**Background**

Installers of water, heating and cooling systems fit a one-way valve just behind the pump, so that water can't run back when the pump stops. They need a DN 50 wafer check valve. It has no bolt holes of its own: it is clamped between two pipe flanges, and the flow alone works it. It goes into level pipes and into risers with upward flow.

**Goals**

- It shuts by itself as the flow dies, before the water turns back.
- It starts to open at less than 40 mbar.
- Its narrowest free passage is at least 45 per cent of the DN 50 section (1,960 mm²).
- It loses less than 15 kPa with water at 2 m/s in the pipe.
- It lasts ten years at 20 pump starts a day, about 70,000 cycles, without service.

**Constraints**

- Flanges: PN 16 to EN 1092, with raised faces 102 mm across, flat rubber gaskets and four M16 bolts on a 125 mm circle, tightened to 60 N·m.
- Face to face: 54 mm, within 1 mm (EN 558 series 50).
- The bolts must centre the valve within 2 mm.
- Nothing may stand past either end face, whether the valve is open or shut, since another fitting may follow directly.
- Rating: 16 bar. The shell is tested at 24 bar, and the shut valve at 17.6 bar from the outlet side. Neither test may show a leak.
- Water from −5 °C (with antifreeze) to 95 °C.
- Mass: at most 1.7 kg, so that a fitter can hold it in one hand while placing the bolts.
- Size, rating and flow direction are marked on the outside, as EN 19 asks.
- Volume: 4,000 a year.

---

## What the pipe and the pump ask

Three loads size the valve.

- **Clamping.** At 60 N·m each M16 bolt pulls about 60 / (0.2 × 0.016) = 18.8 kN, so four squeeze the valve with 75 kN.
- **Back pressure.** Each half of the closure covers about half a 52.5 mm circle, or 1,080 mm². At 1.76 N/mm² that is 1,900 N.
- **Shell pressure.** 24 bar acts on the whole bore.

The opening force is tiny by comparison: 40 mbar is 0.004 N/mm². The closure must therefore move on a few newtons and bear nearly two thousand.

## Shutting within 54 mm

| Choice | Option | Result |
|---|---|---|
| Closure | One hinged flap | A 45 per cent passage is 33.5 mm across. With 3 mm of lap and a hinge axis 6 mm outside, the flap reaches 45.5 mm. Behind a 5 mm wall its axis is 43 mm from the outlet, so the fully open flap stands about 2.5 mm out. Stopped short, it stays in the flow, and its rim still swings much farther than a half plate's before it shuts. Rejected. |
| | Sprung disc moving along the pipe | It fits, but all the water turns out round the disc and back. Two velocity heads through a 38.6 mm port are about 11 kPa, and a guide in the stream adds to that, which leaves little of the 15 kPa. Rejected. |
| | Two half-round plates on a central pin | Each reaches only 27.5 mm and folds back toward the middle of the bore. **Chosen.** |
| Body | Plain iron ring, 108 mm outside, 59 mm inside | 2.5 kg. Rejected. |
| | Spool with two rims and a waist | The whole valve weighs 1.47 kg. **Chosen.** |
| Pin support | Blocks inside the bore | No holes through the shell, but two 5 mm blocks take 10 mm from a 58.5 mm stack that lugs, washers and spring already fill. Rejected. |
| | Drilled cross holes with sealed plugs | Four possible leaks, each with its own O-ring. **Chosen.** |

From the outlet face, the stop pin is at 14 mm, the hinge pin at 30 mm and the seat wall at 40.65 mm. The open plates end about 3 mm inside the outlet.

## Two ports and a bar that bears the plates

The ports lie in a 46 mm circle, parted by a 12 mm bar. Each is a D 17 mm wide with about 530 mm², so together they give 54 per cent of the pipe's section, or 52 once painted. The cast mouths flare toward the inlet, and the throats are milled.

The bar is 13.35 mm deep and narrows to about 8.9 mm at the inlet. Under back pressure it carries 1.76 × 29 × 46 = 2,350 N. Taken as simply supported, and 8.9 mm wide throughout, it sees 2,350 × 46 / 8 / 263 mm³ = 51 MPa.

The seat is 1 mm of rubber bonded to this wall. A bead 0.15 mm high runs round each port, so the light spring presses on a narrow line. Back pressure flattens the bead, and the plate then beds on the flat rubber beside it.

## Plates that swing without scraping

The hinge axis lies 9.5 mm behind each plate's sealing face, which leaves the face flat and unbroken. The rim therefore swings outward as it opens. A square rim would pass the painted bore with 0.15 mm to spare, less than the 0.3 mm of radial play in the hinge. A bevel raises the gap to about 0.7 mm.

The plate is 3 mm thick. Across the 19.4 mm opening in the rubber, a simply supported strip sees 0.75 × 1.76 × (19.4 / 3)² = 55 MPa, against roughly 200 MPa yield for cast 316.

The lug bores are 5.4 mm on a 5 mm pin. With the pin's own 0.1 mm of play in the body, the plate can sink 0.3 mm: 0.15 mm through the bead, and the rest for the give of the rubber. The seat wall, not the pin, is then meant to take the 1,900 N; how far the rubber gives is to be tested. The tolerances of wall, seat, pin holes and lug bores draw on the same play; their worst sum has to be worked out, and the lug bores widened if the pin would bear.

The lugs are offset so that one piece, turned over, makes both plates. The longer tail behind each plate meets the stop pin at 83°. Play adds about a degree, so returning water always catches the plates' backs.

## One spring for both plates

Two springs would each need an anchor. One coil with a leg on each plate needs none, and it loads both equally. It winds through both angles: 75° of preload plus 2 × 83° makes 241° when open.

With 16 coils of 1 mm wire at 9.3 mm mean diameter, the rate is 190,000 / (64 × 9.3 × 16) = 20 N·mm per radian. The coil alone would give 26 N·mm shut and 84 N·mm open. The legs also bend, which brings this to an estimated 21 and 75 N·mm. Stress when open is then 10.2 × 75 × 1.09 = 830 MPa.

Fourteen coils of 1.2 mm wire, preloaded to the same moment, would reach about 160 N·mm and 1,060 MPa by the same coil-only sum, against 930 MPa here. Thin wire and many coils win.

The area inside a bead is about 750 mm², centred 13 mm from the hinge. The valve opens at 21 / (750 × 13) = 0.0022 N/mm², or 22 mbar.

## Pins that cross the pressure wall

Both pins are 5 mm bar, 73 mm long, loose in 5.2 mm holes. The play allows for drilling from both sides. M8 × 1 plugs trap them with 1 mm of total float. Each plug's collar seats on iron, which fixes the O-ring's squeeze at about a quarter however hard the plug is tightened.

The plugs are of stainless 316. Brass C260 costs less and is easier to head, but it can lose zinc in aggressive water. A weakened thread could let a plug fly out, with scalding water behind it.

## Rims between flange and bolts

The inlet rim is turned to 108.25 mm, and paint brings it to 108.75 mm, just inside the 109 mm that the bolts leave. A rim of 107 mm could slip (1 + 1) / cos 45° = 2.8 mm off centre with the bolts pushed aside in their 18 mm holes. The rims grow from 5 mm at the edge to 9 mm at the 68 mm waist, because the gaskets bend them there. The waist wall is 4.5 mm: 2.4 × 29.5 / 4.5 = 16 MPa at the shell test.

## Pieces, materials and processes

| Piece | Count | Material | Process, and what it asks |
|---|---|---|---|
| Body | 1 | Ductile iron EN-GJS-500-7, epoxy paint | Sand-cast round a core, turned, milled, drilled; draft, fillets, 2 mm stock |
| Seat | 1 | EPDM | Pressed and cured on the body; a bare land round each port for the mould to shut on |
| Plate | 2 | Stainless 316 | Cast, milled; both lugs drilled at once |
| Hinge and stop pin | 1 + 1 | Stainless 420 | Sawn from bright bar, chamfered, hardened; one length |
| Spring | 1 | Stainless 301 wire | Coiled and bent; gaps between coils |
| Washer, end washer | 2 + 2 | Graphite-filled PTFE | Turned from rod |
| Plug | 4 | Stainless 316 | Cold-headed, neck turned, thread rolled; 16,000 a year suit this |
| Plug seal, 6.1 × 1.6 | 4 | EPDM | Bought |
| Label | 1 | PET film | Die-cut |

The paint is sprayed after the rubber is cured, so it is a cold-curing epoxy that needs no oven.

## Assembly through the outlet

1. Cure the seat onto the body, then paint with the holes masked.
2. Lay the body on its inlet face. Interleave the plates and lower them in.
3. Slip in the four washers.
4. Push the spring down between the inner lugs, which winds it, and pass the hinge pin through.
5. Insert the stop pin.
6. Roll an O-ring onto each plug and screw the plugs home with thread lock.
7. Test, dry and label.

In a level pipe the pins must stand upright, so that the plates' weight neither opens nor shuts them.

## Targets checked

| Target | Verdict |
|---|---|
| Opens below 40 mbar | Met by calculation: 22 mbar level, about 25 in a riser |
| Shuts before flow turns | To be tested |
| Passage 45 per cent | Met: 52 once painted |
| Loss below 15 kPa | To be tested; one throat velocity head is 7 kPa |
| 70,000 cycles | To be tested |
| 54 mm face to face | Met: 54 mm bare, 54.5 mm with both faces painted, against 55 mm at most |
| Centred within 2 mm | Met at the drawn size only: with the bolts pushed aside in their holes, (0.375 + 1) / cos 45° = 1.9 mm toward the gap between two bolts, even where the rim has lost its paint. A bare rim may be no smaller than 108.2 mm, which gives (0.4 + 1) / cos 45° = 1.98 mm, so it must be turned to within 0.05 mm; the model's tolerances don't ask for this yet, and must before release. The painted rim leaves the bolts only 0.25 mm across; how easily they go in is to be tried in flanges |
| Nothing past the faces | Met: about 3 mm inside |
| Bolts at 60 N·m | To be tested; rim roots estimated at 255 MPa |
| 24 and 17.6 bar | Stresses met: 16 MPa in the waist and 51 in the bar, of iron that yields at 320, and 55 in plates that yield at about 200; tightness to be tested |
| −5 to 95 °C | Materials chosen for −10 to 110 °C; paint to be tested in hot water |
| 1.7 kg | Met: 1.47 kg |
| Marking | Met for size, rating and flow direction only: the flow arrow, DN 50 and PN 16 are cast on the body, since a stuck label alone could come off. EN 19 also asks for the maker's mark and the body's material, which aren't in the model yet and must be added to the casting. The label's hold in wet service is to be tested, as only the label gives the bolt torque |
| 4,000 a year | The processes suit about 16 valves a working day; how many seat moulds that takes has to be worked out |

The weak spots are still open:

- **Rim roots.** 255 MPa is about the yield of the softest ductile irons. The body is therefore of EN-GJS-500-7, which yields at 320 MPa, and the label states the bolt torque. Greased bolts, with a factor of 0.15 for 0.2, would bring 340 MPa, so the roots must thicken unless the buyer agrees to dry threads, printed on the label.
- **Paint thickness.** It sets a working clearance. The plates float 0.5 mm along the pin under 0.25 mm of paint, but only 0.3 mm under 0.35 mm. Each painted bore must therefore be gauged at 58.3 mm or more.
- **Pin holes.** They stay bare iron and are wet. If a long hot-water test shows rust reaching the O-rings, the holes need plating or stainless bushes.

design.py (build123d, millimetres) builds the pieces and their assembly, and ends with product, the parts list, where each made piece names the folder of its shop programs. Its other words: bodies: what moves as one, the first standing still; joins: how the copies of a body hold; joints: a tree, each at 0 in the pose drawn; holds_by: the pair that keeps a setting, or hand, or load; stops: copies that meet at the end of a range; springs: their two ends; order: each copy with the way it comes from, and how far; show: about six seconds of the product at work; stands: false if it is held, hung or bolted down; mounted: what a wall, door or bench holds; yearly: how many are made in a year; spec: the ratings, loads, sizes and flows of such a product; tolerances: datums, sizes and fits that matter, by piece.

FILE: design.py
"""Dual-plate wafer check valve, DN 50, PN 16. Water flows toward -y; the outlet face is at y = 0."""
from math import cos, hypot, radians, tan

from build123d import *


DN, PN = 50, 16

# Body
LENGTH = 54  # face to face, EN 558 series 50
INLET_RIM_D = 108.25  # fits, once painted, inside four M16 bolts on the 125 circle of EN 1092-2
OUTLET_RIM_D = 102  # the raised face of an EN 1092-1 flange
RIM_T, RIM_ROOT_T = 5, 9  # the rims thicken toward the waist; rubber gaskets, with the flange bolts at 60 N m, put 255 MPa in their roots
RIM_BEVEL, DRAFT = 0.5, 4
WAIST_D, BORE = 68, 59
RIB_W = 24  # a second rib carries the lower plugs
PAD_X, PAD_H, PAD_R = 36, 48, 4
RECESS_W, RECESS_H, RECESS_R, RECESS_DEPTH = 29, 39, 3, 1
ARROW_L, ARROW_W, ARROW_H = 24, 12, 1  # the flow arrow of EN 19, on a pad opposite the label's
MARK_W, MARK_H, MARK_PITCH, MARK_Z = 3, 7, 5.5, 13  # size and rating, cast above and below the arrow
STROKE, STROKE_DRAFT = 1.5, 15
LETTERS = {  # the points that each letter's strokes join
    "D": [(0, 0), (0, 7), (1, 7), (3, 5), (3, 2), (1, 0), (0, 0)],
    "N": [(0, 0), (0, 7), (3, 0), (3, 7)],
    "P": [(0, 0), (0, 7), (3, 7), (3, 3), (0, 3)],
    "0": [(0, 0), (0, 7), (3, 7), (3, 0), (0, 0)],
    "1": [(1.5, 0), (1.5, 7)],
    "5": [(3, 7), (0, 7), (0, 4), (3, 4), (3, 0), (0, 0)],
    "6": [(3, 7), (0, 7), (0, 0), (3, 0), (3, 4), (0, 4)],
    " ": [],
}
ROOT_R, EDGE_R, FACE_EDGE_R = 3, 1.5, 1
STOCK = 2  # on the faces of the casting that are machined
PORT_D, BAR_W, PORT_R, PORT_FLARE = 46, 12, 5.5, 15  # two ports with milled throats and cast mouths
WALL_R = 0.8  # between bore and seat wall
STOP_Y, HINGE_Y = 14, 30
AXIS_Z = INLET_RIM_D / 2
COAT = 0.25  # cold-curing epoxy, sprayed up to the rubber's edge after the seat is vulcanised; the holes are masked
COATED_BORE = BORE - 2 * COAT

# Plugs and their holes: M8 x 1 with an O-ring, to ISO 6149
COLLAR_D, KEY, COLLAR_EDGE_R = 12, 4, 0.3
COUNTERBORE_D, PLUG_Z = 13, 46.5  # the collar seats this far from the pipe's axis
COLLAR_H, KEY_DEPTH = 3.5, 3
THREAD_D, THREAD_PITCH, SHANK_L, TIP_CHAMFER = 8, 1, 9.5, 0.5
TAP_DEPTH, TAP_DRILL_DEPTH, DRILL_ANGLE = 11.1, 12.7, 118
TAP_DRILL = THREAD_D - THREAD_PITCH
SEAL_BORE, CORD, NECK_D, NECK_L = 6.1, 1.6, 6.4, 2.2  # the O-ring is stretched onto the plug's neck
GLAND_D, GLAND_DEPTH, GLAND_ANGLE = 9.1, 1.8, 12  # a cone that leads the O-ring in and squeezes it against the neck
GLAND_FOOT_D = GLAND_D - 2 * GLAND_DEPTH * tan(radians(GLAND_ANGLE))

# Hinge pin and stop pin
PIN_D = 5
PIN_FLOAT, PIN_CHAMFER, PIN_HOLE = 1, 0.5, 5.2  # loose in their holes, trapped between the plugs
PIN_L = 2 * (PLUG_Z - SHANK_L) - PIN_FLOAT

# Washers
WASHER_D, WASHER_T = 11, 2
END_FLOAT, LUG_PLAY = 0.5, 0.2  # along the pin in the coated bore, and its share between two lugs; a coat of 0.35 leaves 0.3
END_PLAY = (END_FLOAT - LUG_PLAY) / 2

# Plates, from the hinge axis
OPENING = 83  # the play of lugs and pins adds a degree or so
PLATE_R, PLATE_BACK = 27.5, 6.5
PLATE_T, HEEL = 3, 0.5
BEVEL, BEVEL_ANGLE = 1, 30  # so that the rim swings clear of the bore, and the heel clear of the bead
PLATE_FACE = PLATE_BACK + PLATE_T
LUG_R, LUG_EDGE_R = 6, 0.5
LUG_BORE = 5.4  # its play lets the plate lie flat on the free bead, and sink onto the seat under pressure
INNER_LUG = (-16, -10, 17.5)  # from z, to z, length of its tail, which runs on so that its flat meets the stop pin
OUTER_LUG = (WASHER_T + LUG_PLAY - INNER_LUG[0], 26, 14.5)
LUGS = (INNER_LUG, OUTER_LUG)
TAIL_R, TAIL_EDGE_R, TAIL_REACH = 1.5, 1, 27.3
TAIL_TOP = PIN_D / 2 - (HINGE_Y - STOP_Y) * cos(radians(OPENING))  # the long tail meets the stop pin at full opening
WASHER_Z = LUG_PLAY / 2 - INNER_LUG[0]
END_WASHER_Z = OUTER_LUG[1] + END_PLAY
END_WASHER_T = COATED_BORE / 2 - END_WASHER_Z

# Seat
SEAT_D, SEAT_T, SEAT_LAND, SEAT_DRAFT = 55, 1, 1, 10  # a land stays round each milled port for the mould to shut on
BEAD_R, BEAD_H, BEAD_OFFSET = 0.75, 0.15, 2  # the bead seals first; back pressure flattens it and the whole seat bears
WALL_Y = HINGE_Y + PLATE_FACE + BEAD_H + SEAT_T  # the shut plate lies on the bead's crest, its lugs centred on the pin

# Spring: both plates wind it; with the give of its legs it holds 21 N mm shut (the valve opens at 22 mbar) and 75 N mm open (830 MPa)
WIRE, COIL_D = 1, 9.3
COILS, COIL_PITCH = 16, 1.15
LEG, ELBOW_R = 14, 2.5  # each leg turns in to press on the plate's midline, just beyond the centre of pressure
PRELOAD = 75  # degrees wound up when shut
COIL_R, COIL_H = COIL_D / 2, COILS * COIL_PITCH
COIL_SHIFT = COIL_R - WIRE / 2 - PIN_D / 2  # the legs push the coil downstream until it bears on the hinge pin
LEG_ROOT, ELBOW = (Vector(x, COIL_R, -COIL_H / 2) for x in (0, LEG))
LEG_TIP = Vector(LEG, PLATE_BACK + COIL_SHIFT - WIRE / 2, 0)

# Label: its print states DN, PN, the face-to-face series and the flange bolts' torque
LABEL_W, LABEL_H, LABEL_R, LABEL_T = 25, 35, 2, 0.2

STANDING = (Align.CENTER, Align.CENTER, Align.MIN)
HANGING = (Align.CENTER, Align.CENTER, Align.MAX)


def across(y):
    """The plane square to the pipe at y, facing the outlet."""
    return Plane.XZ.offset(-y)


def port_outline(grow):
    """Both D-shaped ports at the seat wall, grown all round."""
    with BuildSketch() as ports:
        Circle(PORT_D / 2 + grow)
        Rectangle(BAR_W - 2 * grow, BORE, mode=Mode.SUBTRACT)
        fillet(ports.vertices().filter_by(lambda v: abs(v.X) < BAR_W), PORT_R + grow)
    return ports.sketch


def cored_ports():
    """The ports as cast: they widen from the seat wall, where they have stock, to the inlet."""
    with BuildPart() as ports:
        with BuildSketch(across(LENGTH + STOCK)):
            add(port_outline((LENGTH + STOCK - WALL_Y) * tan(radians(PORT_FLARE)) - STOCK))
        extrude(amount=LENGTH - WALL_Y + 2 * STOCK, taper=PORT_FLARE)
    return ports.part


def rim_section(d, face_y, inward, over):
    """Half the section of a cast rim, its inner side tapered, reaching past its finished diameter."""
    outside, edge, r = face_y - inward * STOCK, face_y + inward * RIM_T, d / 2 + over
    slope = inward * 2 * (RIM_ROOT_T - RIM_T) / (d - WAIST_D)
    return [(0, outside), (r, outside), (r, edge - over * slope), (0, edge + d / 2 * slope)][::inward]


def make_marks():
    """The size and rating in raised letters, centred on the arrow; each stroke has its own draft."""
    with BuildPart() as marks:
        for text, middle in ((f"DN {DN}", MARK_Z), (f"PN {PN}", -MARK_Z)):
            for place, letter in enumerate(text):
                x, y = (place - 2) * MARK_PITCH - MARK_W / 2, middle - MARK_H / 2
                points = [Vector(x + u, y + v, 0) for u, v in LETTERS[letter]]
                for a, b in zip(points, points[1:]):
                    with BuildSketch(Plane((a + b) * 0.5, x_dir=b - a, z_dir=(0, 0, 1))):
                        Rectangle((b - a).length + STROKE / 2, STROKE)
                    extrude(amount=ARROW_H, taper=STROKE_DRAFT)
    return marks.part


def make_casting():
    """The outside of the body as cast; it parts at x = 0."""
    with BuildPart() as casting:
        # waist with pads and plug ribs
        with BuildSketch(across(LENGTH)) as waist:
            root = PAD_H / 2 + PAD_X * tan(radians(DRAFT))
            Polygon((PAD_X, PAD_H / 2), (0, root), (0, -root), (PAD_X, -PAD_H / 2), align=None)
            mirror(about=Plane.YZ)
            Circle(WAIST_D / 2)
            Rectangle(RIB_W, INLET_RIM_D)
            fillet(waist.vertices(), PAD_R)
        extrude(amount=LENGTH)
        # outlet rim, flush with the crowns of the ribs
        with BuildSketch():
            Polygon(*rim_section(OUTLET_RIM_D, 0, 1, 4 * ROOT_R), align=None)
        revolve(axis=Axis.Y)
        fillet(casting.edges(Select.NEW), ROOT_R)
        Cylinder(OUTLET_RIM_D / 2, 3 * LENGTH, rotation=(90, 0, 0), mode=Mode.INTERSECT)
        crown = casting.edges().filter_by(lambda e: hypot(e.center().X, e.center().Z) > OUTLET_RIM_D / 2 - 0.01)
        fillet(crown.filter_by_position(Axis.Y, RIM_T - 1, LENGTH - 1), EDGE_R)
        # inlet rim
        with BuildSketch():
            Polygon(*rim_section(INLET_RIM_D, LENGTH, -1, STOCK), align=None)
        revolve(axis=Axis.Y)
        fillet(casting.edges(Select.NEW), ROOT_R)
        # recess for the label
        with BuildSketch(Plane.YZ.offset(PAD_X)), Locations((LENGTH / 2, 0)):
            RectangleRounded(RECESS_W, RECESS_H, RECESS_R)
        extrude(amount=-RECESS_DEPTH, taper=45, mode=Mode.SUBTRACT)
        # flow arrow
        with BuildSketch(Plane.YZ.offset(-PAD_X)), Locations((LENGTH / 2, 0)):
            half = [(0, -ARROW_W / 2), (0, -ARROW_W / 6), (ARROW_L / 2, -ARROW_W / 6)]
            Polygon((-ARROW_L / 2, 0), *half, *[(u, -v) for u, v in half[::-1]], align=None)
        extrude(amount=-ARROW_H, taper=30)
        # size and rating, read from outside
        add(Location((-PAD_X, LENGTH / 2, 0), (90, -90, 0)) * make_marks())
    return casting.part


def make_body():
    with BuildPart() as body:
        add(make_casting())
        # inlet face and centring rim
        with BuildSketch() as cut:
            r, y, run = INLET_RIM_D / 2, LENGTH - RIM_T + RIM_BEVEL, 2 * RIM_BEVEL
            Polygon((0, LENGTH), (r, LENGTH), (r, y), (r - run, y - run), (2 * r, y - run), (0, 2 * LENGTH), align=None)
            fillet(cut.vertices().filter_by_position(Axis.X, r, r), EDGE_R)
        revolve(axis=Axis.Y, mode=Mode.SUBTRACT)
        # outlet face and bore
        split(bisect_by=across(0), keep=Keep.BOTTOM)
        with Locations(across(0)):
            Hole(BORE / 2, WALL_Y)
        fillet(body.edges().group_by(Axis.Y)[0], FACE_EDGE_R)
        fillet(body.edges().sort_by_distance((BORE / 2, WALL_Y, 0)).filter_by(GeomType.CIRCLE)[0], WALL_R)
        # ports on each side of the cross bar, and their milled throats
        add(cored_ports(), mode=Mode.SUBTRACT)
        with BuildSketch(across(LENGTH)):
            add(port_outline(0))
        extrude(amount=LENGTH - WALL_Y, mode=Mode.SUBTRACT)
        # pin holes: counterbore, O-ring gland and thread at each end
        with Locations(*[Rot(0, turn, 0) * Pos(0, y, PLUG_Z) for turn in (0, 180) for y in (STOP_Y, HINGE_Y)]):
            Cylinder(COUNTERBORE_D / 2, AXIS_Z - PLUG_Z, align=STANDING, mode=Mode.SUBTRACT)
            Cone(GLAND_FOOT_D / 2, GLAND_D / 2, GLAND_DEPTH, align=HANGING, mode=Mode.SUBTRACT)
            with Locations((0, 0, -GLAND_DEPTH)):
                CounterSinkHole(THREAD_D / 2, GLAND_FOOT_D / 2, TAP_DEPTH - GLAND_DEPTH, 90)
            with Locations((0, 0, -TAP_DRILL_DEPTH)):
                CounterSinkHole(PIN_HOLE / 2, TAP_DRILL / 2, BORE / 2, DRILL_ANGLE)
    return body.part


def make_seat():
    # vulcanised onto the bare seat wall, with a bead round each port
    with BuildPart() as seat:
        with BuildSketch():
            Circle(SEAT_D / 2)
        extrude(amount=SEAT_T, taper=SEAT_DRAFT)
        with BuildSketch(Plane.XY.offset(SEAT_T)):
            add(port_outline(SEAT_LAND + SEAT_T * tan(radians(SEAT_DRAFT))))
        extrude(amount=-SEAT_T, taper=SEAT_DRAFT, mode=Mode.SUBTRACT)
        for path in (Pos(0, 0, SEAT_T + BEAD_H - BEAD_R) * port_outline(BEAD_OFFSET)).wires():
            with BuildSketch(Plane(path @ 0, x_dir=(0, 0, -1), z_dir=path % 0)):
                Circle(BEAD_R)
            sweep(path=path)
        split(bisect_by=Plane.XY)
    return seat.part


def lug_outline(low, high, tail):
    """A lug and its tail, seen along the pipe."""
    with BuildSketch() as outline:
        with Locations((-LUG_R, low)):
            Rectangle(LUG_R + tail, high - low, align=Align.MIN)
        Circle(TAIL_REACH, mode=Mode.INTERSECT)
        fillet(outline.vertices().group_by(Axis.X)[-1], TAIL_R)
    return outline.sketch


def make_plate():
    """The right plate, on the hinge axis; turned over about y it is the left one."""
    with BuildPart() as plate:
        # half disc with two flat tails, bevelled all round its face
        with BuildSketch(across(PLATE_FACE)):
            Circle(PLATE_R)
        extrude(amount=PLATE_T)
        with BuildSketch(across(PLATE_BACK)):
            add([lug_outline(*lug) for lug in LUGS])
        extrude(amount=PLATE_BACK - TAIL_TOP)
        fillet(plate.edges().group_by(Axis.Y)[0], TAIL_EDGE_R)
        split(bisect_by=Plane.YZ.offset(HEEL))
        face = plate.faces().sort_by(Axis.Y)[-1]
        chamfer(face.edges(), BEVEL, BEVEL / tan(radians(BEVEL_ANGLE)), reference=face)
        # lugs
        for low, high, _ in LUGS:
            with BuildPart() as lug, Locations((0, 0, low)):
                Cylinder(LUG_R, high - low, align=STANDING)
                fillet(lug.edges().filter_by(GeomType.CIRCLE), LUG_EDGE_R)
        Hole(LUG_BORE / 2)
    return plate.part


def make_pin():
    with BuildPart() as pin:
        Cylinder(PIN_D / 2, PIN_L)
        chamfer(pin.edges().filter_by(GeomType.CIRCLE), PIN_CHAMFER)
    return pin.part


def make_spring():
    """Right-handed, so that the opening plates wind it tighter."""
    with BuildPart() as spring:
        coil = Edge.make_helix(COIL_PITCH, COIL_H, COIL_R, center=(0, 0, -COIL_H / 2)).rotate(Axis.Z, 90)
        with BuildSketch(Plane(LEG_ROOT, z_dir=ELBOW - LEG_ROOT)):
            Circle(WIRE / 2)
        sweep(path=coil, is_frenet=True)
        with BuildLine(mode=Mode.PRIVATE) as leg:
            FilletPolyline(LEG_ROOT, ELBOW, LEG_TIP, radius=ELBOW_R)
        for end, turn in zip(spring.faces().filter_by(GeomType.PLANE).sort_by(Axis.Z), (0, 180)):
            sweep(end, path=leg.wire().rotate(Axis.Y, turn))
    return spring.part


def make_washer():
    with BuildPart() as washer:
        Cylinder(WASHER_D / 2, WASHER_T, align=STANDING)
        Hole(PIN_HOLE / 2)
    return washer.part


def make_end_washer():
    # its back is domed to lie in the coated bore
    with BuildPart() as washer:
        Cylinder(WASHER_D / 2, 2 * END_WASHER_T, align=STANDING)
        Hole(PIN_HOLE / 2)
        with Locations((0, 0, END_WASHER_T - COATED_BORE / 2)):
            Sphere(COATED_BORE / 2, mode=Mode.INTERSECT)
    return washer.part


def make_plug():
    with BuildPart() as plug:
        Cylinder(COLLAR_D / 2, COLLAR_H, align=STANDING)
        fillet(plug.edges().filter_by(GeomType.CIRCLE), COLLAR_EDGE_R)
        Cylinder(NECK_D / 2, NECK_L, align=HANGING)
        with Locations((0, 0, -NECK_L)):
            Cylinder(THREAD_D / 2, SHANK_L - NECK_L, align=HANGING)
        chamfer(plug.edges().sort_by(Axis.Z)[0], TIP_CHAMFER)
        with BuildSketch(Plane.XY.offset(COLLAR_H)):
            RegularPolygon(KEY / 2, 6, major_radius=False)
        extrude(amount=-KEY_DEPTH, mode=Mode.SUBTRACT)
    return plug.part


def make_plug_seal():
    # drawn free; neck and gland squeeze it by a quarter
    with BuildPart() as seal:
        Torus((SEAL_BORE + CORD) / 2, CORD / 2)
    return seal.part


def make_label():
    with BuildPart() as label:
        with BuildSketch():
            RectangleRounded(LABEL_W, LABEL_H, LABEL_R)
        extrude(amount=LABEL_T)
    return label.part


if __name__ == "__main__":
    plate, pin, washer, end_washer = make_plate(), make_pin(), make_washer(), make_end_washer()
    plug, plug_seal = make_plug(), make_plug_seal()
    hinge, stop = ([Location((0, y, AXIS_Z), (0, turn, 0)) for turn in (0, 180)] for y in (HINGE_Y, STOP_Y))
    assembly = Compound(children=[
        Location((0, 0, AXIS_Z)) * make_body(),  # Body-1
        Location((0, WALL_Y, AXIS_Z), (90, 0, 0)) * make_seat(),  # Seat-1
        *[end * plate for end in hinge],  # Plate
        *[end * Pos(0, 0, WASHER_Z) * washer for end in hinge],  # Washer
        *[end * Pos(0, 0, END_WASHER_Z) * end_washer for end in hinge],  # End washer
        Location((0, HINGE_Y - COIL_SHIFT, AXIS_Z)) * make_spring(),  # Torsion spring-1
        hinge[0] * pin,  # Hinge pin-1
        stop[0] * pin,  # Stop pin-1
        *[end * Pos(0, 0, PLUG_Z - GLAND_DEPTH / 2) * plug_seal for end in hinge + stop],  # Plug seal
        *[end * Pos(0, 0, PLUG_Z) * plug for end in hinge + stop],  # Plug
        Location((PAD_X - RECESS_DEPTH, LENGTH / 2, AXIS_Z), (90, 90, 0)) * make_label(),  # Label-1
    ])

OUTLET, ABOVE, BELOW = [0, -1, 0], [0, 0, 1], [0, 0, -1]
TIP_Y = HINGE_Y - COIL_SHIFT + LEG_TIP.Y
THREAD = {"d": THREAD_D, "pitch": THREAD_PITCH}
PLUGS = [(y, side) for y in (STOP_Y, HINGE_Y) for side in (1, -1)]
SHUT, HALF, OPEN = ({"right": angle, "left": angle} for angle in (0, OPENING / 2, OPENING))

product = {
    "name": "Dual-plate wafer check valve DN 50 PN 16",
    "yearly": 4000,
    "pieces": {
        "Body": {"folder": "body", "material": "ductile iron", "finish": "#0f5cb8 paint",  # grade EN-GJS-500-7
                 "threads": [{"male": False, **THREAD, "from": [0, y, side * (PLUG_Z - NECK_L)], "to": [0, y, side * (PLUG_Z - TAP_DEPTH)]} for y, side in PLUGS]},
        "Seat": {"folder": "seat", "material": "rubber EPDM", "finish": "black rubber"},
        "Plate": {"folder": "plate", "material": "stainless steel 316", "finish": "grey steel"},  # its casting grade CF8M
        "Washer": {"folder": "washer", "material": "PTFE", "finish": "#62666c plastic"},  # graphite-filled
        "End washer": {"folder": "end_washer", "material": "PTFE", "finish": "#62666c plastic"},  # graphite-filled
        "Torsion spring": {"folder": "spring", "material": "stainless spring steel 301", "finish": "dark grey steel"},
        "Hinge pin": {"folder": "pin", "material": "stainless steel 420", "finish": "stainless steel"},
        "Stop pin": {"folder": "pin", "material": "stainless steel 420", "finish": "stainless steel"},
        "Plug seal": {"bought": f"ORING {SEAL_BORE}x{CORD}", "material": "rubber EPDM"},
        "Plug": {"folder": "plug", "material": "stainless steel 316", "finish": "stainless steel",
                 "threads": [{"male": True, **THREAD, "from": [0, 0, -NECK_L], "to": [0, 0, -SHANK_L]}]},
        "Label": {"folder": "label", "material": "PET", "finish": "white plastic"},
    },
    "bodies": {"body": ["Body-1"], "right plate": ["Plate-1"], "left plate": ["Plate-2"]},
    "joins": [["Seat-1", "Body-1", "overmould"], ["Label-1", "Body-1", "glue"]],  # the label is self-adhesive
    "joints": [{"name": side, "type": "hinge", "on": "body", "moves": f"{side} plate", "at": [0, HINGE_Y, AXIS_Z], "axis": axis,
                "range": [0, OPENING], "holds_by": "load"} for side, axis in (("right", BELOW), ("left", ABOVE))],
    "stops": [{"joint": side, "at": angle, "between": [copy, other]}
              for side, copy in (("right", "Plate-1"), ("left", "Plate-2")) for angle, other in ((0, "Seat-1"), (OPENING, "Stop pin-1"))],
    "springs": [{"copy": "Torsion spring-1", "from": ["right plate", [LEG_TIP.X, TIP_Y, AXIS_Z + LEG_TIP.Z]],
                 "to": ["left plate", [-LEG_TIP.X, TIP_Y, AXIS_Z - LEG_TIP.Z]]}],

    "order": [
        {"put": ["Body-1"]},  # it lies on its inlet face, so the loose pins go in level
        {"put": ["Seat-1"], "from": OUTLET, "travel": LENGTH},  # goes in raw, and is pressed and cured before the body is painted
        {"group": "plates", "steps": [{"put": ["Plate-1"]}, {"put": ["Plate-2"], "from": [-1, 0, 0], "travel": 20}]},
        {"put": ["@plates"], "from": OUTLET, "travel": LENGTH},
        {"put": ["Washer-1", "Washer-2", "End washer-1", "End washer-2"], "from": OUTLET, "travel": LENGTH},
        {"put": ["Torsion spring-1"], "from": OUTLET, "travel": LENGTH},  # pushed down to wind it up until the pin is through
        {"put": ["Hinge pin-1"], "from": ABOVE, "travel": OUTLET_RIM_D},
        {"put": ["Stop pin-1"], "from": ABOVE, "travel": OUTLET_RIM_D},
        # each O-ring is rolled over the thread into its neck; the plugs are screwed home on their collars, with thread lock
        *[{"group": f"plug {n}", "steps": [{"put": [f"Plug-{n}"]}, {"put": [f"Plug seal-{n}"], "from": tip, "travel": 20}]}
          for n, tip in enumerate(2 * [BELOW, ABOVE], 1)],
        *[{"put": [f"@plug {n}"], "from": side, "travel": 20} for n, side in ((1, ABOVE), (3, ABOVE), (2, BELOW), (4, BELOW))],
        {"put": ["Label-1"], "from": [1, 0, 0], "travel": 25},
    ],
    "show": [{"move": HALF, "seconds": 1.2}, {"move": SHUT, "seconds": 0.8},
             {"move": OPEN, "seconds": 2}, {"move": OPEN, "seconds": 1}, {"move": SHUT, "seconds": 1}],
    "stands": False,
    "mounted": ["Body-1"],  # clamped between the pipe's flanges

    # seat wall, seat, pin holes and lug bores share the hinge's play; bore, washers and lug sides share the end float
    "tolerances": {
        "Body": {"datums": [[0, 0, WAIST_D / 2], [BORE / 2, STOP_Y, 0]], "features": [
            {"at": [BORE / 2, STOP_Y, 0], "size": "H9"},  # in the iron; 58.3 at least once coated
            {"at": [SEAT_D / 2, WALL_Y, 0], "place": 0.05},
            *[{"at": [PIN_HOLE / 2, y, side * (BORE + WAIST_D) / 4], "size": "H11", "position": 0.1} for y, side in PLUGS],
            *[{"at": [COLLAR_D / 2, y, side * PLUG_Z], "place": 0.1} for y, side in PLUGS],
            {"at": [PORT_D / 2, WALL_Y + 1, 0], "size": "H11", "position": 0.2}]},  # both throats; they set the seat's mould
        "Seat": {"datums": [[0, 0, 0]], "features": [{"at": [0, 0, SEAT_T], "place": 0.1}]},
        "Plate": {"datums": [[PLATE_R / 2, PLATE_FACE, 0], [HEEL, PLATE_BACK + 0.5, 0], [0, 1 - LUG_R, INNER_LUG[0]]], "features": [
            *[{"at": [0, 0, (low + high) / 2], "d": LUG_BORE, "size": "H11", "position": 0.1} for low, high, _ in LUGS],
            *[{"at": [0, 1 - LUG_R, z], "place": 0.05} for z in OUTER_LUG[:2]],
            {"at": [2 * LUG_R, TAIL_TOP, INNER_LUG[0] + 2], "place": 0.1}]},
        "Washer": {"datums": [[PIN_D, 0, 0]], "features": [{"at": [0, 0, 1], "size": "H11"}, {"at": [PIN_D, 0, WASHER_T], "place": 0.05}]},
        "End washer": {"general": "ISO 2768-fH", "datums": [[PIN_D, 0, 0]], "features": [{"at": [0, 0, 1], "size": "H11"}]},
        **{name: {"features": [{"at": [0, 0, 0], "d": PIN_D, "size": "h11"}]} for name in ("Hinge pin", "Stop pin")},
        "Plug": {"datums": [[GLAND_D / 2, 0, 0]], "features": [{"at": [NECK_D / 2, 0, -NECK_L / 2], "size": "h11", "ra": 1.6},
                                                               {"at": [0, 0, -SHANK_L], "place": 0.2}]},
    },
    "spec": {
        "size": [INLET_RIM_D, LENGTH, INLET_RIM_D],
        "grams": 1470,
        "celsius": [-10, 110],
        # the rating, and what the seat test at 1.1 times the rating puts on each shut plate
        "loads": [{"in": "Body-1", "bar": PN}, *[{"on": copy, "newtons": 1900, "way": [0, 1, 0]} for copy in ("Plate-1", "Plate-2")]],
        # each port is a D, 17 wide, with the area of a 26 bore
        "flows": [{"of": "water", "bar": PN, "in": [side * PORT_D / 4, LENGTH - 1, AXIS_Z], "out": [side * PORT_D / 2, 1, AXIS_Z],
                   "open": OPEN, "shut": SHUT, "bore": DN / 2} for side in (1, -1)],
    },
}
